**Kick-off: seated 3D-printed humanoid**

Schools, libraries and small museums keep asking us for a child-size 3D-printed humanoid robot that sits on a chair, looks at visitors and gestures. Each orders one, and often wants its own phone in it. We expect to build 5 a year. A customer must be able to replace a broken part with hand tools.

**What it does**
- It is 1.3 m tall if stood upright, with 33 driven axes, including five separately driven fingers on each hand.
- It stays seated and never walks. It may go limp without power.
- Hips and knees bend at least 90°. The head turns 70° and nods 25° each way.
- It lifts one bent leg at a time, or 100 g in a hand with the arm straight out in front. It holds either for up to 10 s in any minute.
- It sees visitors and senses their distance from 0.2 to 0.7 m.
- Its toes give way when pushed upward.

**What it fits**
- Face: a 5.5-inch phone, 152 × 76 × 8 mm, with USB-C.
- Chair bracket: four M5 bolts at 26 × 68 mm. Unbolted, each side bears 45 N on the seat. The chair's back may press with 50 N.
- An outside computer, by a USB 3 type B cord; the socket takes 35 N.

**Limits**
- 12 kg at most, so that one person can lift it.
- Dry rooms up to 25 °C, for hours at a time.
- Mains powered, with no more than 300 W to the motors. Mains parts are bought and approved, with C7 cords that survive a 100 N tug.
- A latching stop button cuts all motor power and withstands a 100 N push.

We have a general prototype workshop: manual mill and lathe, saws, sheet folding, laser cutter, printers, a paint booth and an electronics bench. Outside suppliers do castings, machining, circuit boards, moulding and springs.

**Design reasoning**

**1. Gravity on a held limb sets the motors**

The robot never walks, so the hard cases are limbs held out.

- I budget 0.98 kg for a thigh, 0.59 kg for a shin and 0.90 kg for ankle and foot, centred 0.12, 0.40 and 0.63 m from the hip.
- A straight, level leg then asks 9.81 × (0.98 × 0.12 + 0.59 × 0.40 + 0.90 × 0.63) = 9.0 N m at the hip.
- The bent leg of the brief asks about 6.1 N m.
- A level shin asks 3.7 N m at the knee.

Hobby servos suit these loads. Motor, gears, position sensor and driver come in one case, and a customer can swap one with hand tools. Industrial actuators would add mass and separate drives for gestures of a few seconds.

I count two thirds of stall as the rating for 10 s in a minute, and a quarter as lasting. All servos run on 7.4 V:

| Servo | Count | Rated / stall, N m | Where |
|---|---|---|---|
| Giant | 9 | 4 / 6.1 | waist, hip yaw, knees, ankles |
| Hip | 4 | 5.2 / 7.8 | hip roll and pitch |
| Shoulder | 6 | 1.35 / 2 | shoulders |
| Standard | 4 | 0.85 / 1.25 | elbows, head |
| Micro | 10 | 0.13 / 0.2 | fingers |

**2. The hip needs a linkage**

Driven directly, the hip servo's 7.8 N m stall cannot hold the 9.0 N m of a straight leg. A second servo on the axis would add 177 g and 9 A at stall to each side. Instead a 44 mm crank and a 66 mm link work a 74 mm lever on the thigh, and reduce by at least 1.49 over 0 to 100°.

- The bent leg asks 6.1 / 1.49 = 4.1 N m at the servo, against 5.2 rated.
- The straight leg asks 6.0 N m, which is below stall but above the rating, so it is only for a moment.

At 100° the crank and link are about 19° short of a straight line. At stall the link then pulls 7.8 / (0.044 × sin 19.4°) = 530 N. An overhung crank would put all of that on the servo's shaft. A guard plate therefore holds the outer ends of the crank's journal and of the thigh's axle. Its lower edge also keeps the linkage off the seat.

**3. Joint blocks on rods, with shells outside**

One-piece printed limbs would mean reprinting a whole limb for one cracked servo seat. I use small joint blocks joined by 6 mm hexagonal aluminium bar, with thin shells screwed over them. The hexagon stops each block from turning on its bar.

In the thigh, two bars alone are too limber. With about 6 N m over the 162 mm between sockets, they bend 6,000 × 162 / (69,000 × 156) = 0.09 rad, or 5°. The adapter holders are therefore screwed to ribs on the hip and knee forks, and pass part of the bending to the shells. The back shell has closer 3 mm screw holes for this.

**4. No servo shaft carries a limb alone**

- *Hinges driven directly:* a fork takes the servo's horn on one cheek and a pivot screw on the other. Most large forks are 78 mm inside with 10 mm cheeks. The free cheek turns on a metal spacer, so tightening the screw does not pinch it.
- *Vertical axes:* a leg's 9 N m would put 9,000 / 50 = 180 MPa into an 8 mm output shaft. A printed disc on the horn instead turns in a ring, with a PTFE washer on each side of it. The horn floats on its spline and gives only torque. Shims set 0.2 to 0.3 mm of play.
- *Shoulder roll:* a long, soft shock props the block from below and relieves the servo by 0.3 to 0.5 N m.
- *Waist:* two shocks, 30 mm either side of the axis, centre the lean.

**5. Hands, head and feet**

Five micro servos stand in each palm and pull strings. Thin printed hinges would crack with use, so the bones turn on 2 mm spring pins and an elastic cord opens them. At rated torque a string pulls 0.13 / 0.013 = 10 N. It acts 4.3 mm from the pin, which gives about 0.7 N at a fingertip 52 mm away, after the elastic. Four curled fingers share a 100 g object at 0.25 N each.

The phone sits in a rimmed recess behind a 122 × 68 mm window. A rangefinder for 10 to 80 cm sits above it, and a webcam looks out of the chest. The head's underside is open 94 mm wide behind the face, so that the neck's corners pass when it looks up and aside.

The toe hinges up 45° against two shocks.

**6. Power rides in the thighs**

Each side has a bought, sealed 7.4 V, 20 A adapter, 148 W. Left outside the robot, it would need 2 m of 2.5 mm² cord, which drops 20 × 0.028 = 0.56 V. The adapter is 150 mm long, so it fits neither the chest, 112 mm high and 142 mm wide inside, nor the 100 mm belly shell. The thigh takes it, at the price of 0.45 kg in each leg.

At a lasting 12 A an adapter loses about 10 W, and I estimate its case at 59 °C. Its holders and the cord clamps are therefore PETG, and the thigh shells have vents.

One leg's six servos could draw 54 A at stall. Each servo has its own resettable fuse. The controller must ramp moves, time holds and limit each side's current. If it failed, a lasting 20 A would heat an adapter's case to about 25 + 34 × 20 / 12 = 82 °C and soften its holders. The servo shield therefore needs a comparator for each side, which isn't in the model yet, to cut that side's motors by itself when the current averages more than 14 A over about a minute. That would keep the case to about 25 + 34 × 14 / 12 = 65 °C. A two-pole stop switch cuts both sides, while the logic runs on the computer's USB.

Leads run inside the shells and loop freely over the joints. Where a servo's lead window is a closed tunnel, the tunnel also passes the plug.

**7. Making five a year**

Moulds cannot pay at this volume, and milling these pocketed blocks would take many set-ups.

- *Frames, blocks, forks, mounts and plates:* printed in PLA. Most forks lie on their sides, so that the cheeks run along the layers.
- *Discs, rings, cranks, links, hip guards:* PLA, printed flat and solid where they bear.
- *Shells:* PLA, mostly 2 mm walls, printed on an open end or a flat face.
- *Hands:* PLA, printed on their backs, with pin holes drilled.
- *Heels and toes:* PLA, printed sole down.
- *Adapter holders, cord clamps:* PETG.
- *19 rods:* sawn 6061-T6 bar, tapped M3.
- *Servo shield:* four-layer circuit board from a supplier.
- *Bought:* servos, eight shocks, adapters, controller, hub, sensors, washers, spacers and screws.

**8. Assembly and service**

1. Join pelvis and belly block, and fit the waist servo; then add the chest frame, the waist's shocks and the belly cover.
2. Mount the board plate, stop switch, boards and back guard.
3. Build each hip, thigh, shin, ankle and foot aside, then hang them in that order. The hip's link and guard go on once the thigh hangs. Set each adapter to 7.4 V and clamp its mains cord before the thigh shells go on.
4. Build shoulders, upper arms, forearms and hands.
5. Fit webcam, hub and chest shells, then neck and head.

For service, the head, chest, belly and thigh shells come off with a screwdriver. The closed tubes on neck, arms and shins slide off once the parts beyond one end are removed. A servo comes out once its joint is opened and its lug screws are undone.

**9. Check against the brief**

| Target | Verdict |
|---|---|
| 1.3 m, 33 axes | Met: 1,293 mm; 33 |
| 12 kg | Estimated 9 to 10.4 kg; to be weighed |
| Hips and knees 90° | Met: 100° |
| Head 70° and 25° | Met: 80° and 30° |
| Bent leg, 10 s | Hip pitch 4.1 of 5.2 N m, roll about 2.8 of 5.2; to be tested |
| 100 g, arm forward, 10 s | About 1.3 of 1.35 N m on estimated masses, so not shown; to be weighed and tested, with a stronger pitch servo if the arm asks more |
| Sensing 0.2 to 0.7 m | Met: 0.1 to 0.8 m, and a webcam |
| Toes give | Met: 45° |
| Phone, bracket, USB | Met: recess 152.6 × 76.6 × 8.4 mm; M5 at 26 × 68 mm; type B socket |
| 300 W | Met: 296 W |
| Approved mains parts, C7 cords | Met if approved adapters and cords are bought |
| Stop cuts all motor power | Met: both sides, and the button latches |
| Seat, chair back, cord, button and socket loads | To be tested |
| Hours at 25 °C | Adapter case about 59 °C; to be tested, also on the PLA forks and shells around it, which soften at about 60 °C and must become PETG if they get that warm |
| Hand-tool repair | Met: screwed joints; finger pins press out |

Weak spots still open, to be mended before release:
- A straight leg held out sideways asks about 7.1 N m of hip roll, above the 5.2 N m rating and close to the 7.8 N m stall. The controller must bar this pose.
- An arm swivelled far inward meets the chest before its pitch range ends. The controller's pitch limit must follow the swivel angle.
- The current limits depend on controller software that is still to be written. If it fails, the adapters' holders can soften until the comparators are added to the servo shield; with them, that side's limbs drop instead.
- Unbolted, the robot tips if both feet lift. It could fall on a child, so the motors must be unable to run unless it is bolted to its chair. This need is missed: the model has no such interlock. A switch under the pelvis would close as soon as the robot rests on the bracket, bolted or not. One that feels the bolts' ends needs their length, which depends on the customer's bracket, and then a seat on the pelvis and a lead to the servo shield.

design.py (build123d, millimetres) builds the pieces and their assembly, and ends with product, the parts list, where each made piece names the folder of its shop programs. Part 1 of 4:

FILE: design.py
"""A printed humanoid, 1.3 m tall, with 33 servo axes. It sits on a chair, which is not drawn, with both soles on the floor.

Each link has its own frame: origin on its joint, x to the robot's left, y backward, z up.
Limbs are drawn for the left side."""
import math
from collections import defaultdict, namedtuple
from contextlib import contextmanager
from functools import cache

from build123d import *


# ---- Skeleton: from axis to axis
SOLE, ANKLE, SHIN, THIGH = 50, 40, 308, 288
HIP_X, HIP_OUT, HIP_DROP, WAIST_Z = 60, 58, 84, 200
SHOULDER_X, SHOULDER_Z, SHOULDER_SLOPE = 122, 137, 38
SWIVEL_X, SWIVEL_Y, SWIVEL_DROP, UPPER_ARM = 29, -8, 70, 168
PAN_Y, PAN_Z, TILT_REACH = -6, 186, 44

LEAN = 12
POSE = {"waist": 5, "head pan": 18, "head tilt": 14,
        "hip roll": (14.5, -14.5), "hip yaw": (-2.5, -2.5), "hip pitch": (93.4, 97.5), "knee": (90.5, 92.5),
        "shoulder roll": (18.5, 5.5), "shoulder swivel": (59, 49), "shoulder pitch": (16, 1), "elbow": (46, 69)}
RANGE = {"waist": (-15, 15),  # the travel of the waist's shocks
         "head pan": (-80, 80), "head tilt": (-30, 30),
         "hip roll": (-25, 25), "hip yaw": (-30, 30), "hip pitch": (0, 100), "knee": (0, 100),
         "ankle pitch": (-30, 30), "ankle roll": (-20, 20), "toe": (0, 45),
         "shoulder roll": (-5, 60),  # the travel of the shoulder's shock
         "shoulder pitch": (-38, 112),  # until the fork's bridge nears the servo; with the arm swivelled inward, chest and shoulder come first
         "shoulder swivel": (-80, 80), "elbow": (0, 110)}
HANDS_UP = {"right elbow": 34, "right shoulder pitch": 20, "right shoulder swivel": -36, "left elbow": 36, "left shoulder pitch": 4, "left shoulder swivel": -22}

# ---- Servos. Origin: on the output axis, under the lugs; the output points along z and the case runs along x
Servo = namedtuple("Servo", "near far width below top lug lug_out hole_out hole_gap hole_d horn_top horn_d horn_t circle shaft_d boot")
GIANT = Servo(17, 49, 30, 42, 13, 4, 8.5, 4.5, 18, 4.2, 25.6, 39, 7, 28, 8, (8, 5.4, 5))  # quarter-scale case, holes 75 x 18
LOW_GIANT = GIANT._replace(below=35)  # the hip's roll and pitch: the same lugs on a case 48 high
STANDARD = Servo(10, 30.5, 20, 26.6, 10, 2.5, 6.5, 3.75, 10, 3.6, 19, 20, 3, 14, 6, (6, 3.6, 4))  # standard case, holes 48 x 10, 25-tooth spline
MICRO = Servo(6, 16.5, 12, 18.5, 4, 2.4, 4.75, 2.75, 0, 2.4, 12, 7, 1.6, 26, 4.6, None)  # micro case, holes 28 apart
BOOT_OUT, BOOT_UP = 3, 2.5  # the lead leaves the case's near end through a boot: width at its root and at its tip, height
PLUG_WAY = {GIANT: (13.5, 12), STANDARD: (10, 7.5)}  # passes the lead's three-way plug, JST VH or KK 254, with its catch
LOW_LEAD_ROOM = 3.5  # that way reaches so much further toward the lugs for the low case's lead

RAIL_VOLTS, RAIL_AMPS, ADAPTER_WATTS = 7.4, 20, 150  # each side's supply; all servos are high-voltage types
# Motors in those cases, on that rail: N m rated and at stall and degrees a second without load (at least), amperes at stall (at most), grams of case and output.
# Rated is two thirds of stall and holds for ten seconds in a minute; a quarter of stall lasts. So a limb is lifted for a gesture, and then set down
Motor = namedtuple("Motor", "name servo rated peak speed amps grams model", defaults=["high-voltage type"])
LEG_MOTOR = Motor("Giant servo", GIANT, 4, 6.1, 300, 9, (188, 12), "JX PDI-HV2060MG")
HIP_MOTOR = Motor("Hip servo", LOW_GIANT, 5.2, 7.8, 235, 9, (165, 12), "DSSERVO DS5180")
ARM_MOTOR, SHOULDER_MOTOR = Motor("Standard servo", STANDARD, 0.85, 1.25, 350, 2.5, (54, 4)), Motor("Shoulder servo", STANDARD, 1.35, 2, 300, 3, (58, 4))
FINGER_MOTOR = Motor("Micro servo", MICRO, 0.13, 0.2, 600, 0.7, (12, 1))

# ---- Forks: half the span, cheek, end radius, gap beside the block, spacer that the cheek turns on (outside, bore, length), horn screws' grip
Fork = namedtuple("Fork", "servo half cheek radius gap bush grip")
BIG = Fork(GIANT, 39, 10, 22, 0.6, (7, 4.3, 10), 7.5)
SMALL = Fork(STANDARD, 26.5, 6.5, 13, 0.6, (5, 3.1, 7), 6.5)
HEAD_FORK = SMALL._replace(half=29, radius=4)
SADDLE_T, SADDLE_W, SADDLE_ARC = 1.5, 2.5, 110  # the rim on a cheek that the horn stops against

# ---- Linkages, in the y and z of the joint that they turn: the servo's axis, the pin on the lever, the lengths of crank and link,
# the side on which the crank stands, the way that the horn faces along x and its place there, and the least reduction over the range
Linkage = namedtuple("Linkage", "servo axis pin crank link side out face ratio crank_t link_t hub tip bush sunk bolt_hole")
HIP_LINKAGE = Linkage(GIANT, (45, 0), (64, -37), 44, 66, 1, -1, -39, 1.49, 10, 7, 18, 9, (8, 4.3, 15), 7, 4.5)  # servo turns 175 degrees
HEAD_LINKAGE = Linkage(STANDARD, (40, 29), (7, 57), 33, 36, -1, 1, 11, 1.7, 5, 5, 10.5, 6, (5, 3.1, 6), 0, 3.4)  # servo turns 121 degrees

# ---- Prints and their fasteners
WALL, PLAY, SLIP, RUN, END_PLAY, LEAD_IN = 2, 0.3, 0.15, 0.35, 0.4, 0.6
PILOT = {2.2: 1.7, 2.9: 2.3, 3.5: 2.7, 4.2: 3.3}
CLOSE_29, CLEAR_M3, CLEAR_35, CLEAR_42, HEAD_BORE, WIDE_BORE, PIVOT_BORE = 3, 3.4, 4, 4.5, 6.2, 7.4, 8.6
DISC_GRIP, HIP_CRANK_GRIP = {GIANT: 18.4, STANDARD: 17}, 5.6
ROD_AF, ROD_FLOOR, ROD_THREAD, ROD_CROSS = 6, 3, 11, 14  # 6 mm hex bar, M3 in its ends
LEG_ROD, BELLY_ROD, ARM_ROD, SHOULDER_ROD, NECK_ROD = 210, 120, 100, 75, 60

# ---- Foot, from the ankle's roll axis
FOOT_HALF, FOOT_T, TOE_TIP, HEEL_END, TOE_R, HEEL_R, FOOT_EDGE = 56, 13, -145, 94, 42, 33, 4
FOOT_TOP, TOE_Y, TOE_Z = FOOT_T - SOLE, -43, FOOT_T / 2 - SOLE
RIB_Y, RIB_Z, RIB_HALF, RIB_BLEND, RIB_R, HEEL_LUG = -81, -25, 42, 7, 4.5, 9
FOOT_FORK_FRONT, FOOT_FORK_REAR, FOOT_FORK_BASE, FOOT_SCREW_X, FOOT_SCREW_Y = -31, 83.6, 7.5, 11, (-5, 33, 71)
FOOT_CHEEK_R, FOOT_RAMP = 19, 9

# ---- Shin. A shell's row: z, half width, front, back, corner chamfer
SHIN_ROWS = [(-63, 45, -35, 30, 10), (-113, 46, -36, 31, 10), (-190, 33, -30, 28, 8), (-269, 33, -30, 28, 8)]
LEG_ROD_X, SHIN_ROD_TOP, SHIN_SCREW_Y, SHIN_SCREW_IN = 22, -61, 9, 12
KNEE_FRONT, KNEE_TOP, KNEE_STEP, KNEE_CHIN, KNEE_STEM, KNEE_SOCKET = -23, 26, 4, -14, 13, -86
ANKLE_BRIDGE, ANKLE_SOCKET = (31, 39), 62
ANKLE_FRONT, ANKLE_CAP, ANKLE_SEAM, ANKLE_CAP_R, ANKLE_DIMPLE = -26, (-22, 36), -18, 3, (-15, 16)

# ---- Thigh
THIGH_BRIDGE, THIGH_SOCKET, THIGH_SEAM, THIGH_HALF, THIGH_BACK = (33, 47), 63, 14, 47, 59
THIGH_FRONT_ROWS = [(-47.5, THIGH_HALF, -27, 60, 12), (-150, THIGH_HALF, -31, 60, 12), (47.5 - THIGH, THIGH_HALF, -24, 60, 12)]
THIGH_BACK_ROWS = [(-47.5, THIGH_HALF, -20, 54, 14), (-61, THIGH_HALF, -20, THIGH_BACK, 14),
                   (61 - THIGH, THIGH_HALF, -20, THIGH_BACK, 14), (47.5 - THIGH, THIGH_HALF, -20, 54, 14)]
ADAPTER, ADAPTER_Y, HOLDER_LENGTH, THIGH_SCREW_IN, THIGH_SCREW_X = (60, 36, 150), 27, 27, 82, 18  # adapter's size
FORK_RIB_X, FORK_RIB_W, FORK_RIB_HALF, HOLDER_SCREW_Y, HOLDER_GRIP = 20, 12, 21, 16, 2.7
INLET, INLET_Y, MAINS_FLAT, MAINS_PINCH = (20, 11, 14), 33, (6, 3.6), 2.8  # IEC 60320 C8 inlet; groove and grip for a flat twin cord
CLAMP_X, CLAMP_T, CLAMP_REACH, CLAMP_NOSE, CLAMP_PITCH, CLAMP_BOSS, CLAMP_RIB = 39, 5, 10, 7, 15, 7, 2  # the mains cord's clamp
MAINS_Z = THIGH_SOCKET - THIGH - CLAMP_T
THIGH_VENT_ROWS, THIGH_VENT_PITCH, THIGH_VENT_COUNT, SIDE_VENT_Y, SIDE_VENT_COUNT = ((-188, -148), (-140, -100)), 8, 7, (-2, 28), 3
AIR_WAY = (11, 3)  # through the holder's back band: half its width, and the wall left on the adapter

# ---- Hip
YAW_HORN, YAW_HOLDER_TOP, HIP_BLOCK_FOOT, POST, LEVER_HUB = -44, 12, -58.6, 9.6, 14
Swivel = namedtuple("Swivel", "servo flange_d flange_t hub_d height ring_d shim")
HIP_SWIVEL, SMALL_SWIVEL = Swivel(GIANT, 52, 4, 40, 12.4, 64, (50, 40)), Swivel(STANDARD, 34, 3, 24, 11.8, 38, (35, 25))
THRUST_T, THRUST_PLAY = 1, 0.15  # a PTFE washer lies on each side of a swivel's ring
SHIM_T = 0.5  # DIN 988, behind the second washer: picked from 0.1 to 1.2, so that 0.2 to 0.3 of play is left with the screws tight
THRUST = THRUST_T + THRUST_PLAY
HIP_RING_TOP, HIP_RING_GRIP, HIP_RING_LUGS, HIP_SHOULDER = -40, 9, [(35, -22), (35, 22), (22.5, -9), (22.5, 9)], 30
HIP_WEB_Y, HIP_WEB_TOP = (-12, 15), 20  # the web on the hip block: from behind the roll servo's lugs to short of its lead, and the x of its upper edge
GUARD_X, GUARD_LEG, GUARD_LEG_D, GUARD_GRIP, GUARD_BOSS = (-67.5, -60.5), (21, 18), 12, 10.1, 18
HIP_FRONT_POST = 18  # the root of the pitch servo's front post is deep along the link's pull, since the disc's screws leave it little width
SHOE_DROP, SHOE_R, SHOE_Y, AXLE, AXLE_SUNK, AXLE_NUT = 63, 6, (20, 42), (8, 4.3, 30), 4, (7, 4)

# ---- Pelvis and belly, from the pelvis's origin
PELVIS_R, ARCH_HALF, ARCH_TOP, PELVIS_BRIDGE, PELVIS_TOP = 21, 22, 2, 6, 46
SEAT_BOLT_AT, CLEAR_M5, NUT_M5 = (13, 34), 5.5, (8, 5)  # four M5 bolts from a chair's bracket, into ISO 4032 nuts
BELLY_HALF, BELLY_FRONT, BELLY_CORE, BELLY_SHELL, BELLY_BLOCK = 33, -38, 28.8, (27, 127), (80, 142)
BELLY_ROD_AT, BELLY_ROD_FOOT, BELLY_SCREW_Y, BELLY_SCREW_Z = (19, 12), 16, -21, (37, 113)
BELLY_PLATE_HALF, BELLY_PLATE_TOP = 36, 152
WAIST_SHOCK_X, WAIST_SHOCK_Y, WAIST_SHOCK_Z = 30, -26, (-53, 36)

BOARD_PLATE_Y, BOARD_PLATE_X, BOARD_PLATE_Z, BOARD_PLATE_STEP = (52, 56), (-70, 34), (24, 184), (61, 108)
BOARD_PAD_HALF, BOARD_PAD_H, BOARD_SCREW_X, BOARD_SCREW_Z, BOARD_BOSS, BOARD_SPACER, BOARD_T = 27, 14, 20, (87, 135), 5, 11, 1.6
MEGA, MEGA_Z, MEGA_HOLES = (101.6, 53.34), 128, [(13.97, 2.54), (15.24, 50.8), (66.04, 35.56), (96.52, 2.54)]  # Arduino Mega outline and holes
SHIELD_MARGIN, SHIELD_R, TONGUE_HALF, TONGUE_END, TONGUE_HOLE, TERMINAL_AT = 2, 2, 36, -43, (28, -38), (13, -36)
# Where each lead's plug stands on the shield: from its middle toward the lead's own side, and up. The waist has a left place only
BIG_COLUMNS, BIG_ROWS, SMALL_COLUMNS, SMALL_ROWS, RANGER_PLUG = (5.3, 15.24), (9.4, 22.5, 35.56, 48.7), (26.7, 35.7), (12, 19, 26, 33, 40), (0, 49)
BIG_PLUGS = {name: (BIG_COLUMNS[n // 3 > 0], BIG_ROWS[row]) for n, (name, row) in enumerate(
    (("hip roll", 0), ("hip yaw", 1), ("hip pitch", 2), ("knee", 0), ("ankle pitch", 1), ("waist", 2), ("ankle roll", 3)))}
SMALL_PLUGS = {name: (SMALL_COLUMNS[n // 5], SMALL_ROWS[n % 5]) for n, name in enumerate(
    ("shoulder swivel", "shoulder pitch", "elbow", "shoulder roll", "head", "little", "ring", "middle", "index", "thumb"))}
BACK_GUARD_Y, GUARD_POSTS, GUARD_POST_D = (103, 107), [(56.5, 179), (-56.5, 179), (43, 117)], 9
VENT_W, VENT_PITCH, VENT_COUNT, VENT_ROWS = 4, 10, 9, ((92, 126), (134, 170))
SIDE_WALL_T, SIDE_WALL_Z = 6, (32, 126)
STOP_AT, STOP_BODY, STOP_THREAD, STOP_HEAD, STOP_TABS = (80, 58), (34, 36, 36), 22, 40, (9, 7)  # for a 22.5 mm panel hole
SOCKET_AT, SOCKET_BODY, SOCKET_SCREWS, SOCKET_WAY = (65, 101), (13, 12, 26), 29, (-19, 104)  # USB 3 type B, two M3 at 29
CLIP_X, CLIP_Y, CLIP_Z, CLIP_REACH, CORD_D = (2, 16), 60, 32, 8, 4

# ---- Chest, from the waist axis. A row: z, half width, half depth, bow of the front, corner radius
CHEST_ROWS = [(6, 73, 65, 8, 15), (64, 73, 65, 8, 15), (115, 57, 53, 5, 14), (120, 52, 48, 5, 11)]
CHEST_NOTCH, CHEST_SLOT, CHEST_SLOT_Z, CHEST_NECK, CHEST_BLEND = 12, 16, (46, 112), (20, 27), 6
CHEST_BRIDGE, COLUMN, CHEST_BOSS, CHEST_BOSS_HALF = (32, 40), 13, 82, 8.5
CHEST_PAIR, CHEST_SIDE_Z, CHEST_TOP_X, CHEST_FRONT_X, CHEST_FRONT_Z = 5, 30, 31, 37, (71, 98)
CHEST_FRONT_BOSS = 10  # behind each of the four front screws
LENS_Z, LENS_D, LENS_TIP, CAMERA_PLATE, CAMERA_BOARD = 90, 18, -70, (-48, -40), 32
HUB, HUB_Z, HUB_SCREW, HUB_PITCH = (70, 14, 26), 70, 18, 17
USB_A, USB_PLUG, USB_PLUG_OUT = (12, 4.5, 9), (15.5, 10, 18), 8  # a USB-A shell; an angled plug's width and depth, its reach to the cord, and its middle
SHOULDER_ROD_END, SHOULDER_BRIDGE, SHOULDER_SOCKET, SHOULDER_BOSS = 40, (31, 37), 64, 11
SHOULDER_EAR, SHOULDER_ANCHOR, EAR_R, EAR_Y, EAR_GRIP = (-9, -46), (37, 47), 6.5, (-7.5, 9), 7

# ---- Neck and head. The base is drawn from the pan axis at the tilt axis's height; the head from a point TILT_AT away from the tilt axis
NECK_ROWS = [(120.2, 25, -30, 34, 5), (188, 25, -30, 34, 5)]
BASE_Y, BASE_POST, BASE_POST_DEPTH, TILT_AT, TILT_LUG = (-22, 34), 7, 16, (-35, -15), (4.4, 8)
TENON_HALF, TENON_TOP, TENON_SCREW, TENON_GRIP = 10, 131, (8.5, 126), 4  # the chest frame's tenon in the neck block
NECK_ROD_FOOT, NECK_BLOCK, NECK_FRONT_SCREW, NECK_SIDE_SCREW, NECK_RING_SCREW = 74, (121, PAN_Z - 4), (14, 176), (4, 147), (17, 9)
HEAD_W, HEAD_H, HEAD_R, HEAD_BOTTOM, HEAD_EDGE, HEAD_TAPER = 194, 128, 20, -22, 6, 23
FACE_Y, FACE_SEAM, BACK_SEAM, BACK_START, HEAD_BACK = -46, -26, 6, 14, 52
HEAD_OPENING, HEAD_NOTCH = (37, -41, 2), (32, 26)  # the notch lets the back pass the neck when it looks up
HEAD_SWING = 47  # half the opening behind the face: the neck's corners pass through it when the head looks up and aside
WINDOW, WINDOW_Z, PHONE, PHONE_PLUG = (122, 68), 33, (152, 76, 8), (11, 6.5, 12.4)  # an angled USB-C plug
FACE_SCREW_X, FACE_SCREW_Z, HEAD_TOP_X, HEAD_SIDE_Z, HEAD_PAIR = 85, (-7, 66), 65, 24, 4
RANGER_AT, RANGER, RANGER_HOLES, RANGER_PROUD = (-43, 80), (29.5, 13), 37, 5  # Sharp GP2Y0A21: 3.2 mm holes at 37
MOUNT_Y = FACE_Y + WALL + PHONE[2] + END_PLAY

# ---- Arm
SWIVEL_HORN, SWIVEL_HOLDER_TOP, SMALL_POST, SHOULDER_RING_SCREWS = -35.6, 2, 7.2, [(2, 19), (14, 19), (13.8, -22.5)]
HOLDER_HEIGHT, HOLDER_PLATE = SWIVEL_DROP + SWIVEL_HORN - SMALL_SWIVEL.height, 16
ARM_BRIDGE, ARM_SOCKET, ARM_SOCKET_HALF, ARM_PAIR, ARM_SCREW_IN = (24, 31), 57, 9, 4, 48
UPPER_ARM_ROWS = [(-36, 23, -22, 22, 5), (36 - UPPER_ARM, 23, -22, 22, 5)]
FOREARM_ROWS = [(-38, 23, -21, 21, 5), (-66, 23, -21, 21, 5), (-132, 19, -17, 17, 5), (-155, 19, -17, 17, 5)]
FOREARM_ROD_X, FOREARM_ROD_TOP, ELBOW_SOCKET, ELBOW_SCREW_Z, WRIST_SCREW_Z = 8.5, -46, -64, -57, -149
WRIST_Z, WRIST_HALF, WRIST_X, WRIST_LIP, HAND_BACK, HAND_SCREW = -163, 32, (-6, 14), 12, 4, (6, 20)

# ---- Hand: x along the fingers, y toward the thumb, z from the back to the palm
HAND_T, FINGER_W, BONE, KNUCKLE_R, KNUCKLE_W, FOLD, TIP_CHAMFER = 10, 14, 26, 3.5, 6, 80, 4
FINGER_PIN, PIN_RUN = 2, 2.2  # the knuckles turn on spring pins
STRING_Z, STRING_HOLE, STRING_ENTRY, KNOT_SEAT, ELASTIC_GROOVE, ELASTIC_KNOT = 7.8, 1.6, (11.5, 9.5), 4, 1.2, (3.2, 2.5, 7, 19)
HORN_REST, THUMB_SPLAY, THUMB_STUB, THUMB_FOLD = 35, 45, 9, 35
PALM = [(0, -28), (30, -38), (64, -38), (64, -21), (76, -19), (76, -1), (82, 1), (82, 19), (74, 21), (74, 39), (37, 39), (32, 31), (15, 28), (0, 28)]
# A finger's first pin, the way that it points from there, its servo, and the degrees through which the horn draws it shut
Finger = namedtuple("Finger", "root angle servo servo_angle pull")
FINGERS = {"thumb": Finger((22, 38), 102, (25, 10), -90, 70), "index": Finger((83, 30), 0, (55, 29), 180, 100),
           "middle": Finger((91, 10), 0, (62, 10), 180, 100), "ring": Finger((85, -10), 0, (57, -10), 180, 100),
           "little": Finger((73, -29.5), 0, (45, -29), 180, 100)}

# ---- Shocks: eye to eye when shut and when fully out, and their springs. Origin in the body's eye; the rod runs along z, the eyes along y
Shock = namedtuple("Shock", "name shut out coils wire rate free")
SHORT_SHOCK, LONG_SHOCK = Shock("Shock", 74, 98, 16, 1.2, 0.58, 72), Shock("Long shock", 84, 135, 30, 0.9, 0.1, 170)
EYE_R, EYE_W, EYE_HOLE, SHOCK_CAP, SHOCK_D, SHOCK_SEAT_D, SHOCK_COLLAR, SHOCK_SEAT, SPRING_D = 4.5, 5, 3.1, 9, 11, 15, 19, 12, 13
EYE_ROOM = EYE_W / 2 + PLAY

X, Y, Z = Vector(1, 0, 0), Vector(0, 1, 0), Vector(0, 0, 1)
CUT = Mode.SUBTRACT


# ======== Places that two pieces share

def site(x, y, z, up=Z, along=None):
    """A place whose z points along up; for a screw, the middle of the face under its head."""
    up = Vector(up)
    return Plane((x, y, z), x_dir=along or (Y if abs(up.X) > 0.9 else X), z_dir=up).location


def polar(radius, angle):
    return radius * math.cos(math.radians(angle)), radius * math.sin(math.radians(angle))


def servo_at(servo, horn_face, out, case):
    return site(*(Vector(horn_face) - out * servo.horn_top), out, case)


def lug_sites(servo, place):
    rows = (-servo.hole_gap / 2, servo.hole_gap / 2) if servo.hole_gap else (0,)
    return [place * Pos(x, y, servo.lug) for x in (-servo.near - servo.hole_out, servo.far + servo.hole_out) for y in rows]


def lead_height(servo):
    return BOOT_UP - servo.below + (servo.boot[2] / 2 if servo.boot else 0)


def horn_sites(servo, place, grip, clock=45):
    return [place * Pos(*polar(servo.circle / 2, clock + 90 * k), servo.horn_top + grip) for k in range(4)]


def pivot_site(fork, place):
    """The pivot screw, across the fork from the horn."""
    return place * site(0, 0, fork.servo.horn_top - 2 * fork.half + fork.gap - fork.bush[2], -Z)


def side_pairs(half, pair, z, y=0):
    return [site(s * half, y + k * pair, z, X * s) for s in (1, -1) for k in (1, -1)]


LEG_SERVO = servo_at(GIANT, (-BIG.half, 0, 0), -X, -Z)  # knee and ankle pitch
ROLL_SERVO = servo_at(GIANT, (0, -BIG.half, 0), -Y, -Z)  # hip roll and waist
FOOT_SERVO = servo_at(GIANT, (0, FOOT_FORK_REAR, 0), Y, Z)
YAW_SERVO = servo_at(GIANT, (0, 0, YAW_HORN), -Z, Y)
HIP_SERVO = servo_at(GIANT, (HIP_LINKAGE.face, *HIP_LINKAGE.axis), -X, -Y)
SHOULDER_SERVO = servo_at(STANDARD, (0, -SMALL.half, 0), -Y, -Z)
SWIVEL_SERVO = servo_at(STANDARD, (0, 0, SWIVEL_HORN), -Z, Y)
PITCH_SERVO = servo_at(STANDARD, (SMALL.half, 0, 0), X, Y)
ELBOW_SERVO = servo_at(STANDARD, (-SMALL.half, 0, 0), -X, -Z)
PAN_SERVO = servo_at(STANDARD, (0, 0, 0), Z, Y)
TILT_SERVO = servo_at(STANDARD, (HEAD_LINKAGE.face, *HEAD_LINKAGE.axis), X, Y)

TOE_PIVOTS = [site(s * (FOOT_HALF - BIG.cheek - BIG.gap + BIG.bush[2]), TOE_Y, TOE_Z, X * s) for s in (1, -1)]
HEEL_SHOCK_Y, FOOT_SHOCK_X = RIB_Y + SHORT_SHOCK.out, RIB_HALF + EYE_ROOM
FOOT_SHOCK_SCREWS = {y: [site(s * (FOOT_SHOCK_X + EYE_ROOM), y, RIB_Z, X * s) for s in (1, -1)] for y in (RIB_Y, HEEL_SHOCK_Y)}
FOOT_SCREWS = [site(s * FOOT_SCREW_X, y, FOOT_TOP - 6, -Z) for s in (1, -1) for y in FOOT_SCREW_Y]
FOOT_PIVOT = site(0, FOOT_FORK_FRONT + BIG.gap - BIG.bush[2], 0, -Y)
LEG_RODS = [(LEG_ROD_X, 0), (-LEG_ROD_X, 0)]
SHIN_TOP_SCREWS = side_pairs(SHIN_ROWS[0][1], SHIN_SCREW_Y, SHIN_ROWS[0][0] - SHIN_SCREW_IN)
SHIN_FOOT_SCREWS = side_pairs(SHIN_ROWS[-1][1], SHIN_SCREW_Y, SHIN_ROWS[-1][0] + SHIN_SCREW_IN)
THIGH_SIDE_SCREWS = [site(s * THIGH_HALF, 0, z, X * s) for z in (-THIGH_SCREW_IN, THIGH_SCREW_IN - THIGH) for s in (1, -1)]
THIGH_BACK_SCREWS = [site(s * THIGH_SCREW_X, THIGH_BACK, z, Y) for z in (-THIGH_SCREW_IN, THIGH_SCREW_IN - THIGH) for s in (1, -1)]
HOLDER_SCREWS = [site(s * FORK_RIB_X, k * HOLDER_SCREW_Y, -THIGH_SOCKET - HOLDER_GRIP, -Z) for s in (1, -1) for k in (1, -1)]
KNEE_HOLDER = Pos(0, 0, -THIGH) * Rot(0, 180, 0)
CLAMP_HALVES = [site(-CLAMP_X, INLET_Y, MAINS_Z, Z * s, -X) for s in (1, -1)]
CLAMP_HOLES = [Pos(0, y, CLAMP_T) for y in (-CLAMP_PITCH / 2, CLAMP_PITCH / 2)]
CLAMP_SCREWS = [CLAMP_HALVES[1] * p for p in CLAMP_HOLES]
HIP_PIVOTS, TILT_PIVOTS = ([site(s * (fork.half - fork.gap + fork.bush[2]), 0, 0, X * s) for s in (1, -1)] for fork in (BIG, HEAD_FORK))
HIP_RING_SCREWS = [site(x, y, HIP_RING_TOP - HIP_RING_GRIP, -Z) for x, y in HIP_RING_LUGS]
AXLE_PLACE = site(BIG.gap - BIG.half + AXLE_SUNK - AXLE[2], 0, 0, -X)
AXLE_NUT_PLACE = site(BIG.gap - BIG.half + BIG.cheek - AXLE_NUT[1], 0, 0, X)
JOURNAL_PLACE = site(GUARD_X[0] - 0.5, *HIP_LINKAGE.axis, -X)
GUARD_SCREW = site(BIG.gap - BIG.half - GUARD_GRIP, *GUARD_LEG, -X)
BELLY_RODS = [(s * BELLY_ROD_AT[0], k * BELLY_ROD_AT[1]) for s in (1, -1) for k in (1, -1)]
BELLY_SCREWS = [site(s * BELLY_HALF, BELLY_SCREW_Y, z, X * s) for z in BELLY_SCREW_Z for s in (1, -1)]
WAIST_SHOCK_LOW = [site(s * WAIST_SHOCK_X, BELLY_FRONT + 6, WAIST_Z + WAIST_SHOCK_Z[0], -Y) for s in (1, -1)]
WAIST_SHOCK_HIGH = [site(s * WAIST_SHOCK_X, WAIST_SHOCK_Y - EYE_ROOM, WAIST_SHOCK_Z[1], -Y) for s in (1, -1)]
BOARD_PLATE_SCREWS = [site(s * BOARD_SCREW_X, BOARD_PLATE_Y[1], z, Y) for z in BOARD_SCREW_Z for s in (1, -1)]
MEGA_PLACE = site(MEGA[0] / 2, BOARD_PLATE_Y[1] + BOARD_BOSS, MEGA_Z, Y, -X)
SHIELD_PLACE = MEGA_PLACE * Pos(0, 0, BOARD_T + BOARD_SPACER)
SHIELD_TOP = SHIELD_PLACE.position.Y + BOARD_T
TONGUE_HOLES = [(MEGA[0] / 2 + s * TONGUE_HOLE[0], TONGUE_HOLE[1]) for s in (1, -1)]
SIDE_WALL = (BOARD_PLATE_X[0], BOARD_PLATE_X[0] + SIDE_WALL_T)
STOP_PLACE, SOCKET_PLACE = (site(SIDE_WALL[1], *at, -X) for at in (STOP_AT, SOCKET_AT))
SOCKET_SCREW_SITES = [site(SIDE_WALL[0], SOCKET_AT[0], SOCKET_AT[1] + s * SOCKET_SCREWS / 2, -X) for s in (1, -1)]
BACK_GUARD_SCREWS = [site(x, BACK_GUARD_Y[1] - 2.4, z, Y) for x, z in GUARD_POSTS + [(SIDE_WALL[0] + GUARD_POST_D / 2, z) for z in SIDE_WALL_Z]]
CLIP_PLACES = [site(x, CLIP_Y, CLIP_Z, Y, X * s) for x, s in zip(CLIP_X, (-1, 1))]
CLIP_SCREWS = [p * Pos(CLIP_REACH, 0, 2.4) for p in CLIP_PLACES]
SLANT = Pos(SHOULDER_X, 0, SHOULDER_Z) * site(0, 0, 0, (-polar(1, SHOULDER_SLOPE)[0], 0, -polar(1, SHOULDER_SLOPE)[1]), Y)  # z runs down the shoulder's rod
SLANT_SCREWS = [site(-6, 0, z, -X) for z in (SHOULDER_ROD_END + ROD_CROSS, SHOULDER_ROD_END + SHOULDER_ROD - ROD_CROSS)]
ANCHOR_SCREW = site(SHOULDER_ANCHOR[0], -EAR_GRIP, SHOULDER_ANCHOR[1], -Y)
EAR_SCREW = site(SHOULDER_EAR[0], EAR_GRIP, SHOULDER_EAR[1], Y)
CHEST_SIDE_SCREWS = side_pairs(CHEST_ROWS[0][1], CHEST_PAIR, CHEST_SIDE_Z)
CHEST_TOP_SCREWS = [site(s * CHEST_TOP_X, k * CHEST_PAIR, CHEST_ROWS[-1][0]) for s in (1, -1) for k in (1, -1)]
CHEST_FRONT_SCREWS = [[site(s * CHEST_FRONT_X, y, z, -Y) for s in (1, -1)] for y, z in zip((-59.5, -53.5), CHEST_FRONT_Z)]
CAMERA_FOOT_SCREWS = [site(s * 10, -30, CHEST_BRIDGE[1] + 3) for s in (1, -1)]
CAMERA_SCREWS = [site(s * 13, CAMERA_PLATE[1] + BOARD_T, LENS_Z + k * 13, Y) for s in (1, -1) for k in (1, -1)]
HUB_SCREWS = [site(0, COLUMN + 2.5, HUB_Z + s * HUB_SCREW, Y) for s in (1, -1)]
HUB_PORTS = [Pos((n - 1.5) * HUB_PITCH, HUB[1]) for n in range(4)]
HUB_PLUGS = {name: Pos(0, COLUMN, HUB_Z) * HUB_PORTS[n] * Rot(0, turn, 0) for name, n, turn in (("controller", 0, 180), ("phone", 1, 0), ("webcam", 3, 0))}
NECK_FRONT_SCREWS = [site(s * NECK_FRONT_SCREW[0], NECK_ROWS[0][2], NECK_FRONT_SCREW[1], -Y) for s in (1, -1)]
NECK_SIDE_SCREWS = side_pairs(NECK_ROWS[0][1], *NECK_SIDE_SCREW)
NECK_RING_SCREWS = [site(s * NECK_RING_SCREW[0], NECK_RING_SCREW[1], NECK_BLOCK[1] + 8) for s in (1, -1)]
TENON_SCREWS = [site(s * TENON_SCREW[0], -TENON_HALF - TENON_GRIP, TENON_SCREW[1], -Y) for s in (1, -1)]
FACE_SCREWS = [site(s * FACE_SCREW_X, FACE_Y, z, -Y) for s in (1, -1) for z in FACE_SCREW_Z]
HEAD_SCREWS = {k: [site(s * HEAD_TOP_X, BACK_SEAM + k * HEAD_PAIR, HEAD_BOTTOM + HEAD_H) for s in (1, -1)]
               + [site(s * HEAD_W / 2, BACK_SEAM + k * HEAD_PAIR, HEAD_SIDE_Z, X * s) for s in (1, -1)] for k in (-1, 1)}
RANGER_SEAT, PHONE_PORT = FACE_Y + 7, Pos(-PHONE[0] / 2, FACE_Y + WALL + PHONE[2] / 2, WINDOW_Z)
RANGER_SCREWS = [site(RANGER_AT[0] + s * RANGER_HOLES / 2, RANGER_SEAT + 1.5, RANGER_AT[1], Y) for s in (1, -1)]
RING_TOP, RING_UNDER = SWIVEL_HORN - SMALL_SWIVEL.flange_t - THRUST, SWIVEL_HORN - SMALL_SWIVEL.height + SHIM_T + THRUST
SHOULDER_RING_SITES = [site(x, y, RING_UNDER, -Z) for x, y in SHOULDER_RING_SCREWS]
UPPER_ARM_SCREWS = [p for z in (-ARM_SCREW_IN, ARM_SCREW_IN - UPPER_ARM) for p in side_pairs(UPPER_ARM_ROWS[0][1], ARM_PAIR, z)]
ELBOW_SCREWS = side_pairs(FOREARM_ROWS[0][1], ARM_PAIR, ELBOW_SCREW_Z)
WRIST_SCREWS = [site(k * ARM_PAIR, s * FOREARM_ROWS[-1][3], WRIST_SCREW_Z, Y * s) for s in (1, -1) for k in (1, -1)]
HAND_PLACE = site(HAND_BACK, 0, WRIST_Z, -X, -Z)
HAND_SCREWS = [site(HAND_SCREW[0], s * HAND_SCREW[1], HAND_T - 2) for s in (1, -1)]
THUMB_BEND = Pos(THUMB_STUB, 0) * Rot(0, 0, THUMB_SPLAY - FINGERS["thumb"].angle)
FINGER_JOINT, THUMB_JOINT = Pos(BONE, 0), THUMB_BEND * Pos(BONE - THUMB_STUB / 2, 0)
PIN_SITES = {s: site(0, s * FINGER_W / 2, KNUCKLE_R, Y * s) for s in (1, -1)}


def finger_root(finger):
    return Pos(*finger.root) * Rot(0, 0, finger.angle)


def finger_servo(finger):
    return site(*finger.servo, 0, -Z, Vector(*polar(1, finger.servo_angle)))


def flipped(place):
    """The same place on the robot's other side."""
    p = Plane(place)
    return Plane(*[Vector(-v.X, v.Y, v.Z) for v in (p.origin, p.x_dir, p.z_dir)]).location


# ======== Sketches

def rounded(u, v, radius=0):
    """A rectangle between the limits u and v."""
    with BuildSketch() as sketch:
        with Locations((sum(u) / 2, sum(v) / 2)):
            Rectangle(abs(u[1] - u[0]), abs(v[1] - v[0]))
        if radius:
            fillet(sketch.vertices(), radius)
    return sketch.sketch


def outline(points, radius=0):
    turn = sum(a[0] * b[1] - b[0] * a[1] for a, b in zip(points, points[1:] + points[:1]))
    with BuildSketch() as sketch:
        Polygon(*(points if turn > 0 else points[::-1]), align=None)
        if radius:
            fillet(sketch.vertices(), radius)
    return sketch.sketch


def lobe(a, ra, b, rb):
    """Two circles and their tangents."""
    heading = math.degrees(math.atan2(b[1] - a[1], b[0] - a[0]))
    spread = math.degrees(math.acos((ra - rb) / math.dist(a, b)))
    on = lambda centre, r, angle: Vector(*centre) + Vector(*polar(r, heading + angle))
    with BuildSketch() as sketch:
        with BuildLine():
            ThreePointArc(on(a, ra, spread), on(a, ra, 180), on(a, ra, -spread))
            Line(on(a, ra, -spread), on(b, rb, -spread))
            ThreePointArc(on(b, rb, -spread), on(b, rb, 0), on(b, rb, spread))
            Line(on(b, rb, spread), on(a, ra, spread))
        make_face()
    return sketch.sketch


def tongue(radius, to, centre=(0, 0), angle=90):
    """A bar with a round end about centre, that runs so far in the direction of angle."""
    with BuildSketch() as sketch:
        with Locations(Pos(*centre) * Rot(0, 0, angle)):
            Circle(radius)
            Rectangle(to, 2 * radius, align=(Align.MIN, Align.CENTER))
    return sketch.sketch


def faceted(row, inset=0):
    """A limb shell's section: a rectangle with chamfered corners, all edges blended."""
    _, half, front, back, corner = row
    half, front, back, c = half - inset, front + inset, back - inset, corner - 0.586 * inset
    return outline([(half - c, front), (half, front + c), (half, back - c), (half - c, back),
                    (c - half, back), (-half, back - c), (-half, front + c), (c - half, front)], 0.7 * corner - inset)


def bowed(row, inset=0):
    """The chest's section: flat sides, a bowed front and back."""
    _, half, depth, bow, radius = row
    half, depth = half - inset, depth - inset
    with BuildSketch() as sketch:
        with BuildLine():
            for s in (1, -1):
                ThreePointArc((-s * half, s * (bow - depth)), (0, -s * depth), (s * half, s * (bow - depth)))
                Line((s * half, s * (bow - depth)), (s * half, s * (depth - bow)))
        make_face()
        fillet(sketch.vertices(), radius - inset)
    return sketch.sketch


def head_section(inset=0):
    return rounded((inset - HEAD_W / 2, HEAD_W / 2 - inset), (HEAD_BOTTOM + inset, HEAD_BOTTOM + HEAD_H - inset), max(HEAD_R - inset, 8))


# ======== Features: each adds to, or cuts from, the part that is being built

def prism(sketch, axis, span, mode=Mode.ADD, edge=0):
    """Extrudes along "x" (sketch in y, z), "y" (in x, z) or "z" (in x, y); edge chamfers both ends."""
    low, high = sorted(span)
    plane = {"x": Plane.YZ.offset(low), "y": Plane.XZ.offset(-high), "z": Plane.XY.offset(low)}[axis]
    solid = extrude(plane * sketch, amount=high - low, dir=plane.z_dir, mode=Mode.PRIVATE).solid()
    if edge:
        ends = solid.faces().sort_by(Axis(plane.origin, plane.z_dir))
        solid = solid.chamfer(edge, None, [*ends[0].outer_wire().edges(), *ends[-1].outer_wire().edges()])
    add(solid, mode=mode)

def block(x, y, z, mode=Mode.ADD, radius=0, axis="z", edge=0):
    """A box between limits, its edges along axis rounded."""
    u, v, span = {"x": (y, z, x), "y": (x, z, y), "z": (x, y, z)}[axis]
    prism(rounded(u, v, radius), axis, span, mode, edge)


def pegs(places, d, span, mode=Mode.ADD):
    """A cylinder along the z of each place."""
    with Locations(*[p * Pos(0, 0, sum(span) / 2) for p in places]):
        Cylinder(d / 2, abs(span[1] - span[0]), mode=mode)


def pilots(places, screw, length):
    """Holes for thread-forming screws of that size and length."""
    pegs(places, PILOT[screw], (0, -length - 1), CUT)


def passes(places, depth, d=CLEAR_M3, head=0, above=0):
    """Clearance holes, counterbored for the head if asked."""
    pegs(places, d, (0.5, -depth), CUT)
    if head:
        pegs(places, head, (0, above), CUT)


def flare(place, small, large):
    """A lead-in: it widens from the sketch small, just under the place, to the sketch large on it."""
    loft([Plane(place).offset(-LEAD_IN) * small, Plane(place) * large], mode=CUT)


def mouths(places, d, size=LEAD_IN):
    """Lead-ins of round bores that open at these places."""
    with Locations(*[p * Pos(0, 0, -size / 2) for p in places]):
        Cone(d / 2, d / 2 + size, size, mode=CUT)


def servo_seat(servo, place, way=None):
    """The room for a servo's case and lead, and the pilots for its lug screws. It slides in sideways from way, or else along its axis."""
    x, half, floor = (-servo.near - PLAY, servo.far + PLAY), servo.width / 2 + PLAY, -servo.below - END_PLAY
    wide, side = (x[0] - LEAD_IN, x[1] + LEAD_IN), round(Plane(place).y_dir.dot(way)) if way else 0

    def room(sketch, low, high):
        extrude(Plane(place).offset(low) * sketch, amount=high - low, dir=Plane(place).z_dir, mode=CUT)

    room(rounded(x, both(half)), floor, servo.top)
    if side:
        edge = side * (half - PLAY)
        room(outline([(x[0], edge - side * LEAD_IN), (x[1], edge - side * LEAD_IN), (wide[1], edge), (wide[1], side * half), (wide[0], side * half), (wide[0], edge)]), floor, 0)
    else:
        flare(place, rounded(x, both(half)), rounded(wide, both(half)))
    if servo.boot:  # a window for the lead, and the groove or slot that its boot slides along
        root, tip, height = servo.boot[0] / 2 + PLAY, servo.boot[1] / 2 + PLAY, servo.boot[2]
        room(rounded((x[0] - servo.lug_out - 4, x[0]), (side * half, -side * root) if side else both(root)), floor, lead_height(servo) + height / 2 + 0.5)
        if not side:
            room(outline([(x[0], root), (x[0] - BOOT_OUT, tip), (x[0] - BOOT_OUT, -tip), (x[0], -root)]), floor, 0)
    else:
        pegs([place * Pos(x[0], half - 1)], 3.4, (floor, 0), CUT)  # the bare lead is drawn through this corner
    pilots(lug_sites(servo, place), *{GIANT: (3.5, 13), STANDARD: (2.9, 9.5), MICRO: (2.2, 10.5)}[servo])


def plug_way(servo, place, more=0):
    """Where a seat's window is a closed tunnel, the plug is fed through it ahead of the servo."""
    (width, height), end = PLUG_WAY[servo], -servo.near - PLAY
    extrude(Plane(place).offset(-servo.below - END_PLAY) * rounded((end - servo.lug_out - 6, end), both(width / 2)), amount=height + more, dir=Plane(place).z_dir, mode=CUT)


def vents(wall, depth, centre, rows, pitch, count):
    """Rows of upright slots, cut from the plane wall inward."""
    with BuildSketch(wall) as slots:
        for low, top in rows:
            with Locations((centre, (low + top) / 2)), GridLocations(pitch, 0, count, 1):
                SlotOverall(top - low, VENT_W, rotation=90)
    extrude(slots.sketch, amount=depth, mode=CUT)


def pivot_pilot(fork, places):
    pilots(places, *((4.2, 19) if fork is BIG else (2.9, 13)))


def bush_bore(fork, places):
    """The bore that turns on the spacer, and a spot face that leaves end play under the screw's head."""
    pegs(places, fork.bush[0] + PLAY, (1, -fork.bush[2]), CUT)
    pegs(places, PIVOT_BORE if fork is BIG else HEAD_BORE, (1, -END_PLAY), CUT)
    mouths([p * Pos(0, 0, -END_PLAY) for p in places], fork.bush[0] + PLAY, PLAY)


def horn_holes(servo, place, thickness, grip, clock=45):
    """Four screws round the access hole of the horn's centre screw."""
    passes(horn_sites(servo, place, grip, clock), grip + 0.5, head=HEAD_BORE if grip < thickness else 0, above=thickness - grip + 0.1)
    pegs([place * Pos(0, 0, servo.horn_top)], 9 if servo is GIANT else 4.5, (-0.5, thickness + 0.1), CUT)


def spare_holes(place, thickness):
    """The other four holes of a giant horn's pattern."""
    passes(horn_sites(GIANT, place, thickness, 0), thickness + 0.5, 2.5)


def saddle(servo, place, toward):
    """A rim on the cheek, on that side of the horn: the horn slides up to it, and then stands under its screws."""
    face = Plane(place).offset(servo.horn_top)
    inner = servo.horn_d / 2 + SLIP
    with BuildSketch(Plane(face.origin, x_dir=toward, z_dir=-face.z_dir), mode=Mode.PRIVATE) as rim:
        Circle(inner + SADDLE_W)
        Circle(inner, mode=CUT)
        add(outline([(0, 0), polar(3 * inner, -SADDLE_ARC / 2), polar(3 * inner, SADDLE_ARC / 2)]), mode=Mode.INTERSECT)
    extrude(rim.sketch, amount=SADDLE_T, dir=-face.z_dir)


def hexagon(flats):
    with BuildSketch() as sketch:
        RegularPolygon(flats / 2, 6, major_radius=False, rotation=30)
    return sketch.sketch


def socket_mouths(places):
    for place in places:
        flare(place, hexagon(ROD_AF + PLAY), hexagon(ROD_AF + PLAY + 2 * LEAD_IN))


def rod_sockets(places, depth, bore=0):
    """Blind hex sockets that open along each place's z; behind the floor, the counterbore of the screw that draws the rod in."""
    for place in places:
        extrude(Plane(place) * hexagon(ROD_AF + PLAY), amount=depth + 0.1, dir=Plane(place).z_dir, mode=CUT)
    socket_mouths([p * Pos(0, 0, depth) for p in places])
    if bore:
        pegs(places, CLEAR_M3, (0.1, -ROD_FLOOR), CUT)
        pegs(places, HEAD_BORE, (-ROD_FLOOR, -ROD_FLOOR - bore), CUT)


def cheeks(sketch, axis, inside, thickness):
    """Their chamfers lead the block in."""
    for span in ((inside[0] - thickness, inside[0]), (inside[1], inside[1] + thickness)):
        prism(sketch, axis, span, edge=1)


def fork_body(fork, bridge):
    """Two cheeks on the x axis, and their bridge above it."""
    outside = fork.half + fork.cheek
    cheeks(tongue(fork.radius, bridge[1]), "x", both(fork.half), fork.cheek)
    block(both(outside - 1), both(fork.radius), bridge)
    block(both(outside), both(30), (-40, bridge[1]), Mode.INTERSECT, fork.cheek * 0.4, "y")


def fork_holes(fork, place, grip=None, toward=Z):
    saddle(fork.servo, place, toward)
    horn_holes(fork.servo, place, fork.cheek, grip or fork.grip)
    if fork is BIG:
        spare_holes(place, fork.cheek)
    bush_bore(fork, [pivot_site(fork, place)])


def skin(rows, section, inset=0, mode=Mode.ADD):
    """A body through the rows, with a crease at each."""
    loft([Plane.XY.offset(row[0]) * section(row, inset) for row in rows], ruled=True, mode=mode)


def tube(rows):
    skin(rows, faceted)
    skin(rows, faceted, WALL, CUT)


def ring_bore(swivel, place):
    """The plain bearing in a holder ring, with a face for a thrust washer on each side: place is the horn's face, with z toward the disc."""
    web = swivel.flange_t + THRUST
    pegs([place], swivel.hub_d, (0, swivel.height + 1), CUT)
    pegs([place], swivel.flange_d + 2, (-15, web), CUT)
    mouths([place * site(0, 0, web, -Z)], swivel.hub_d)


def other_hand(part, plane=Plane.YZ):
    with BuildPart() as piece:
        add(mirror(part, plane, mode=Mode.PRIVATE))
    return piece.part


def both(half):
    return -half, half


# ======== Foot

def sole_outline():
    with BuildSketch() as sole:
        add(rounded(both(FOOT_HALF), (TOE_TIP, HEEL_END)))
        fillet(sole.vertices().group_by(Axis.Y)[0], TOE_R)
        fillet(sole.vertices().group_by(Axis.Y)[-1], HEEL_R)
    return sole.sketch


def sole_plate(span):
    """The part of the whole sole that lies between two values of y."""
    plate = extrude(Plane.XY.offset(-SOLE) * sole_outline(), amount=FOOT_T, mode=Mode.PRIVATE).solid()
    add(plate.fillet(FOOT_EDGE, plate.faces().sort_by(Axis.Z)[-1].edges()))
    block(both(70), span, (-60, 0), Mode.INTERSECT)


def rib_section(y):
    """A round crest, blended into the sole on both sides."""
    with BuildSketch() as sketch:
        add(tongue(RIB_R, RIB_Z - FOOT_TOP, (y, RIB_Z), -90))
        add(rounded((y - RIB_R - RIB_BLEND, y + RIB_R + RIB_BLEND), (FOOT_TOP - 1, FOOT_TOP + RIB_BLEND)))
        with Locations(*[(y + side, FOOT_TOP + RIB_BLEND) for side in both(RIB_R + RIB_BLEND)]):
            Circle(RIB_BLEND, mode=CUT)
    return sketch.sketch


def make_heel():
    with BuildPart() as heel:
        sole_plate((TOE_Y, HEEL_END + 1))
        pegs([site(0, TOE_Y, TOE_Z, X)], FOOT_T - 0.6, both(FOOT_HALF))
        block(both(FOOT_HALF - BIG.cheek), (TOE_Y - 10, TOE_Y + FOOT_T / 2 + PLAY), (-60, 0), CUT)
        for s in (1, -1):
            prism(rib_section(HEEL_SHOCK_Y), "x", (s * RIB_HALF, s * (RIB_HALF - HEEL_LUG)))
        bush_bore(BIG, TOE_PIVOTS)
        pilots(FOOT_SHOCK_SCREWS[HEEL_SHOCK_Y], 2.9, 15)
        passes(FOOT_SCREWS, 7, CLEAR_35, WIDE_BORE, 8)
    return heel.part


def make_toe():
    with BuildPart() as toe:
        sole_plate((TOE_TIP - 1, TOE_Y - FOOT_T / 2 - PLAY))
        prism(tongue(FOOT_T / 2, 9, (TOE_Y, TOE_Z), 180), "x", both(FOOT_HALF - BIG.cheek - BIG.gap))
        prism(rib_section(RIB_Y), "x", both(RIB_HALF))
        pivot_pilot(BIG, TOE_PIVOTS)
        pilots(FOOT_SHOCK_SCREWS[RIB_Y], 2.9, 13)
    return toe.part


def make_foot_fork():
    front, base = FOOT_FORK_FRONT - BIG.cheek, FOOT_TOP + FOOT_FORK_BASE
    with BuildPart() as fork:
        with BuildSketch(mode=Mode.PRIVATE) as flared:
            add(lobe((0, 0), FOOT_CHEEK_R, (0, FOOT_TOP), BIG.radius))
            add(rounded(both(30), (FOOT_TOP, -70)), mode=CUT)
        prism(flared.sketch, "y", (front, FOOT_FORK_FRONT), edge=1)
        prism(tongue(BIG.radius, -FOOT_TOP, angle=-90), "y", (FOOT_FORK_REAR, FOOT_FORK_REAR + BIG.cheek), edge=1)
        block(both(BIG.radius), (FOOT_FORK_FRONT - 1, FOOT_FORK_REAR + 1), (FOOT_TOP, base))
        prism(outline([(FOOT_FORK_REAR - 2 * FOOT_RAMP, base), (FOOT_FORK_REAR + 1, base), (FOOT_FORK_REAR + 1, base + FOOT_RAMP)]), "x", both(BIG.radius))
        prism(outline([(front - 1, FOOT_TOP + 4), (front - 1, FOOT_TOP - 1), (front + 4, FOOT_TOP - 1)]), "x", both(30), CUT)  # room for the lifted toe
        block(both(16), (FOOT_FORK_REAR - SADDLE_T, FOOT_FORK_REAR + 1), (base, -13))  # the horn's saddle grows out of the ramp
        pegs([FOOT_SERVO * Pos(0, 0, GIANT.horn_top)], GIANT.horn_d + 2 * SLIP, (-SADDLE_T - 1, 0), CUT)
        horn_holes(GIANT, FOOT_SERVO, BIG.cheek, BIG.grip)
        spare_holes(FOOT_SERVO, BIG.cheek)
        bush_bore(BIG, [FOOT_PIVOT])
        pilots(FOOT_SCREWS, 3.5, 14)
    return fork.part


# ======== Ankle and shin

@cache
def make_left_ankle_block():
    lugs, roll_lugs, side = GIANT.horn_top - BIG.half, FOOT_FORK_REAR - GIANT.horn_top, GIANT.width / 2
    low, high = -ANKLE - GIANT.near - 9, GIANT.far - ANKLE + 9
    with BuildPart() as ankle:
        prism(outline([(-side - 3, -60), (-side - 3, KNEE_TOP - 4), (-side + 1, KNEE_TOP), (side, KNEE_TOP), (side + 7, high - 4), (roll_lugs - 17, high - 4), (roll_lugs - 13, high), (roll_lugs, high),
                       (roll_lugs, low), (side - 2, low), (side - 6, -60)]), "x", (lugs, KNEE_STEM))
        cap = extrude(Plane.XY.offset(ANKLE_SEAM) * rounded(ANKLE_CAP, (ANKLE_FRONT, -side - PLAY)), amount=KNEE_TOP - 5 - ANKLE_SEAM, dir=Z, mode=Mode.PRIVATE).solid()
        add(cap.fillet(ANKLE_CAP_R, [edge for edge in cap.edges() if edge.center().Y < -side - 1]).intersect(Solid.make_cylinder(ANKLE_BRIDGE[0] - 1, 100, Plane.YZ.offset(-50))))
        pegs([site(ANKLE_DIMPLE[0], ANKLE_FRONT, ANKLE_DIMPLE[1], -Y)], HEAD_BORE + 1, (1, -4), CUT)
        prism(outline([(-side - 3, KNEE_CHIN), (-side - 3, 21), (-side + 2, KNEE_TOP - 1), (side, KNEE_TOP - 1), (side, KNEE_CHIN)]), "x", (0, BIG.half - BIG.gap))
        block(both(20), (FOOT_FORK_FRONT + BIG.gap, -side - PLAY), (-58, ANKLE_SEAM - 1.5), radius=3, axis="y", edge=1)
        servo_seat(GIANT, LEG_SERVO)
        servo_seat(GIANT, Pos(0, 0, -ANKLE) * FOOT_SERVO)
        block(both(side + PLAY), (side, side + 2), (-GIANT.far - PLAY, GIANT.far - ANKLE + PLAY), CUT)  # the two seats run into each other
        block((20, 28), (0, side + 1), (GIANT.near, KNEE_TOP), CUT)  # grooves for the two leads
        block((0, side), (18, 24), (low, -ANKLE - GIANT.near), CUT)
        pivot_pilot(BIG, [pivot_site(BIG, LEG_SERVO), Pos(0, 0, -ANKLE) * FOOT_PIVOT])
    return ankle.part


def make_right_ankle_block():
    return other_hand(make_left_ankle_block())


def make_ankle_fork():
    with BuildPart() as fork:
        fork_body(BIG, ANKLE_BRIDGE)
        prism(faceted(SHIN_ROWS[-1], WALL + SLIP), "z", (ANKLE_BRIDGE[1], ANKLE_SOCKET))
        for s in (1, -1):
            block(both(40), (s * (BIG.radius - 5), s * 40), (ANKLE_BRIDGE[1], ANKLE_SOCKET), CUT)  # way for the leads
        fork_holes(BIG, LEG_SERVO)
        rod_end = SHIN + SHIN_ROD_TOP - LEG_ROD
        rod_sockets([site(x, y, rod_end) for x, y in LEG_RODS], ANKLE_SOCKET - rod_end, 4)
        pilots([Pos(0, 0, SHIN) * p for p in SHIN_FOOT_SCREWS], 2.9, 9.5)
    return fork.part


def make_shin_shell():
    with BuildPart() as shell:
        tube(SHIN_ROWS)
        passes(SHIN_TOP_SCREWS + SHIN_FOOT_SCREWS, WALL + 1, head=HEAD_BORE, above=1)
    return shell.part


@cache
def make_left_knee_block():
    lugs, side, floor = GIANT.horn_top - BIG.half, GIANT.width / 2, SHIN_ROD_TOP + ROD_FLOOR
    with BuildPart() as knee:
        prism(outline([(lugs, floor - 2), (lugs, KNEE_TOP), (BIG.half - BIG.gap - 10, KNEE_TOP), (BIG.half - BIG.gap - 8, KNEE_TOP - KNEE_STEP), (BIG.half - BIG.gap, KNEE_TOP - KNEE_STEP),
                       (BIG.half - BIG.gap, KNEE_CHIN), (KNEE_STEM, KNEE_CHIN), (KNEE_STEM, floor - 2)], 1.5), "y", (KNEE_FRONT, side), edge=0.8)
        prism(faceted(SHIN_ROWS[0], WALL + SLIP), "z", (KNEE_SOCKET, floor))
        block((19, 45), (side + 1, 40), (KNEE_SOCKET, floor), CUT, 3)  # way for the leads
        servo_seat(GIANT, LEG_SERVO, Y)
        block((lugs + GIANT.below, BIG.half), (-GIANT.boot[0] / 2 - PLAY, side), (KNEE_TOP - KNEE_STEP, KNEE_TOP), CUT)  # the lead's window opens onto the step
        pivot_pilot(BIG, [pivot_site(BIG, LEG_SERVO)])
        rod_sockets([site(x, y, SHIN_ROD_TOP, -Z) for x, y in LEG_RODS], SHIN_ROD_TOP - KNEE_SOCKET, 1)
        pegs([site(LEG_ROD_X, 0, 0)], HEAD_BORE, (0, KNEE_TOP + 1), CUT)  # for the driver
        pilots(SHIN_TOP_SCREWS, 2.9, 9.5)
    return knee.part


def make_right_knee_block():
    return other_hand(make_left_knee_block())


# ======== Thigh

THIGH_ROD_END = (THIGH - LEG_ROD) / 2


def thigh_socket(way):
    """The block that takes the two rods, and two ribs across it. An adapter holder is screwed against them, and hands the thigh's bending on to the shells."""
    span = (way * THIGH_BRIDGE[1], way * THIGH_SOCKET)
    block(both(LEG_ROD_X + 10), both(11), span, radius=4)
    for x in both(FORK_RIB_X):
        block((x - FORK_RIB_W / 2, x + FORK_RIB_W / 2), both(FORK_RIB_HALF), span, radius=2)
    pilots([p if way < 0 else Rot(0, 180, 0) * p for p in HOLDER_SCREWS], 3.5, 13)
    rod_sockets([site(x, y, way * THIGH_ROD_END, Z * way) for x, y in LEG_RODS], THIGH_SOCKET - THIGH_ROD_END, 4)


def make_knee_fork():
    with BuildPart() as fork:
        fork_body(BIG, THIGH_BRIDGE)
        thigh_socket(1)
        for s in (1, -1):
            block((LEG_ROD_X + 6, 60), (s * 30, s * 11.5), (THIGH_BRIDGE[0] + 2, THIGH_SOCKET), CUT, 3, "x")  # way for the leads
        fork_holes(BIG, LEG_SERVO)
    return fork.part


@cache
def make_left_hip_fork():
    inner, pin = (-BIG.half - BIG.cheek, -BIG.half), HIP_LINKAGE.pin
    top, bottom = (-z for z in THIGH_BRIDGE)
    with BuildPart() as fork:
        prism(tongue(BIG.radius, -bottom, angle=-90), "x", (BIG.half, BIG.half + BIG.cheek), edge=1)
        block((inner[0], BIG.half + 1), both(BIG.radius), (bottom, top))
        prism(lobe((0, 0), LEVER_HUB, pin, HIP_LINKAGE.tip), "x", inner, edge=LEAD_IN)  # the lever that the link works
        prism(outline([(1 - LEVER_HUB, 0), (0, 0), pin, (pin[0] - 3, pin[1] - 8), (BIG.radius, bottom), (1 - BIG.radius, bottom), (1 - BIG.radius, top)]), "x", inner)
        pegs([site(0, *HIP_LINKAGE.axis, X)], GIANT.horn_d + 2, (inner[0] - 1, inner[1] + 1), CUT)  # room for the horn and the crank's hub
        thigh_socket(-1)
        bush_bore(BIG, HIP_PIVOTS[:1])
        pegs([site(0, 0, 0, X)], AXLE[0] + PLAY, inner, CUT)
        mouths([site(inner[0], 0, 0, -X)], AXLE[0] + PLAY)
        link_pin(HIP_LINKAGE, site(inner[0], *pin, -X), BIG.cheek)
    return fork.part


def make_right_hip_fork():
    return other_hand(make_left_hip_fork())


def make_adapter_holder():
    """Drawn at the thigh's hip end; the second one is turned over, and its two bosses take the mains cord's clamp."""
    span, side, back = (-THIGH_SOCKET - HOLDER_LENGTH, -THIGH_SOCKET), THIGH_HALF - WALL - SLIP, THIGH_BACK - WALL - SLIP
    w, d, length = ADAPTER
    cradle, floor = w / 2 + 4, (length - THIGH) / 2 + RUN
    with BuildPart() as holder:
        prism(outline([(side, -10), (side, 10), (cradle, 18), (cradle, back - 6), (cradle - 6, back), (6 - cradle, back), (-cradle, back - 6),
                       (-cradle, 18), (-side, 10), (-side, -10)], 2), "z", span)
        block(both(FORK_RIB_X + FORK_RIB_W / 2), (-FORK_RIB_HALF, 0), (floor, span[1]), radius=2)
        for screw_place in CLAMP_SCREWS:
            prism(tongue(CLAMP_BOSS / 2, CLAMP_X - w / 2, (CLAMP_X, screw_place.position.Y), 180), "z", span)
        block(both(w / 2 + PLAY), (ADAPTER_Y - d / 2 - PLAY, ADAPTER_Y + d / 2 + PLAY), (span[0], floor), CUT, 3)
        block(both(AIR_WAY[0]), (ADAPTER_Y + d / 2 + PLAY + AIR_WAY[1], THIGH_BACK), span, CUT)
        block(both(w / 2 - 3), (FORK_RIB_HALF + 2, ADAPTER_Y + d / 2 - 4), span, CUT, 3)  # window for the cords
        rod_sockets([site(x, y, span[0]) for x, y in LEG_RODS], HOLDER_LENGTH)
        socket_mouths([site(x, y, span[0], -Z) for x, y in LEG_RODS])
        passes(HOLDER_SCREWS, HOLDER_GRIP, CLEAR_35, WIDE_BORE, 4)
        pilots(THIGH_SIDE_SCREWS[:2] + THIGH_BACK_SCREWS[:2], 2.9, 9.5)
        pilots([KNEE_HOLDER * p for p in CLAMP_SCREWS], 2.9, 22)
    return holder.part
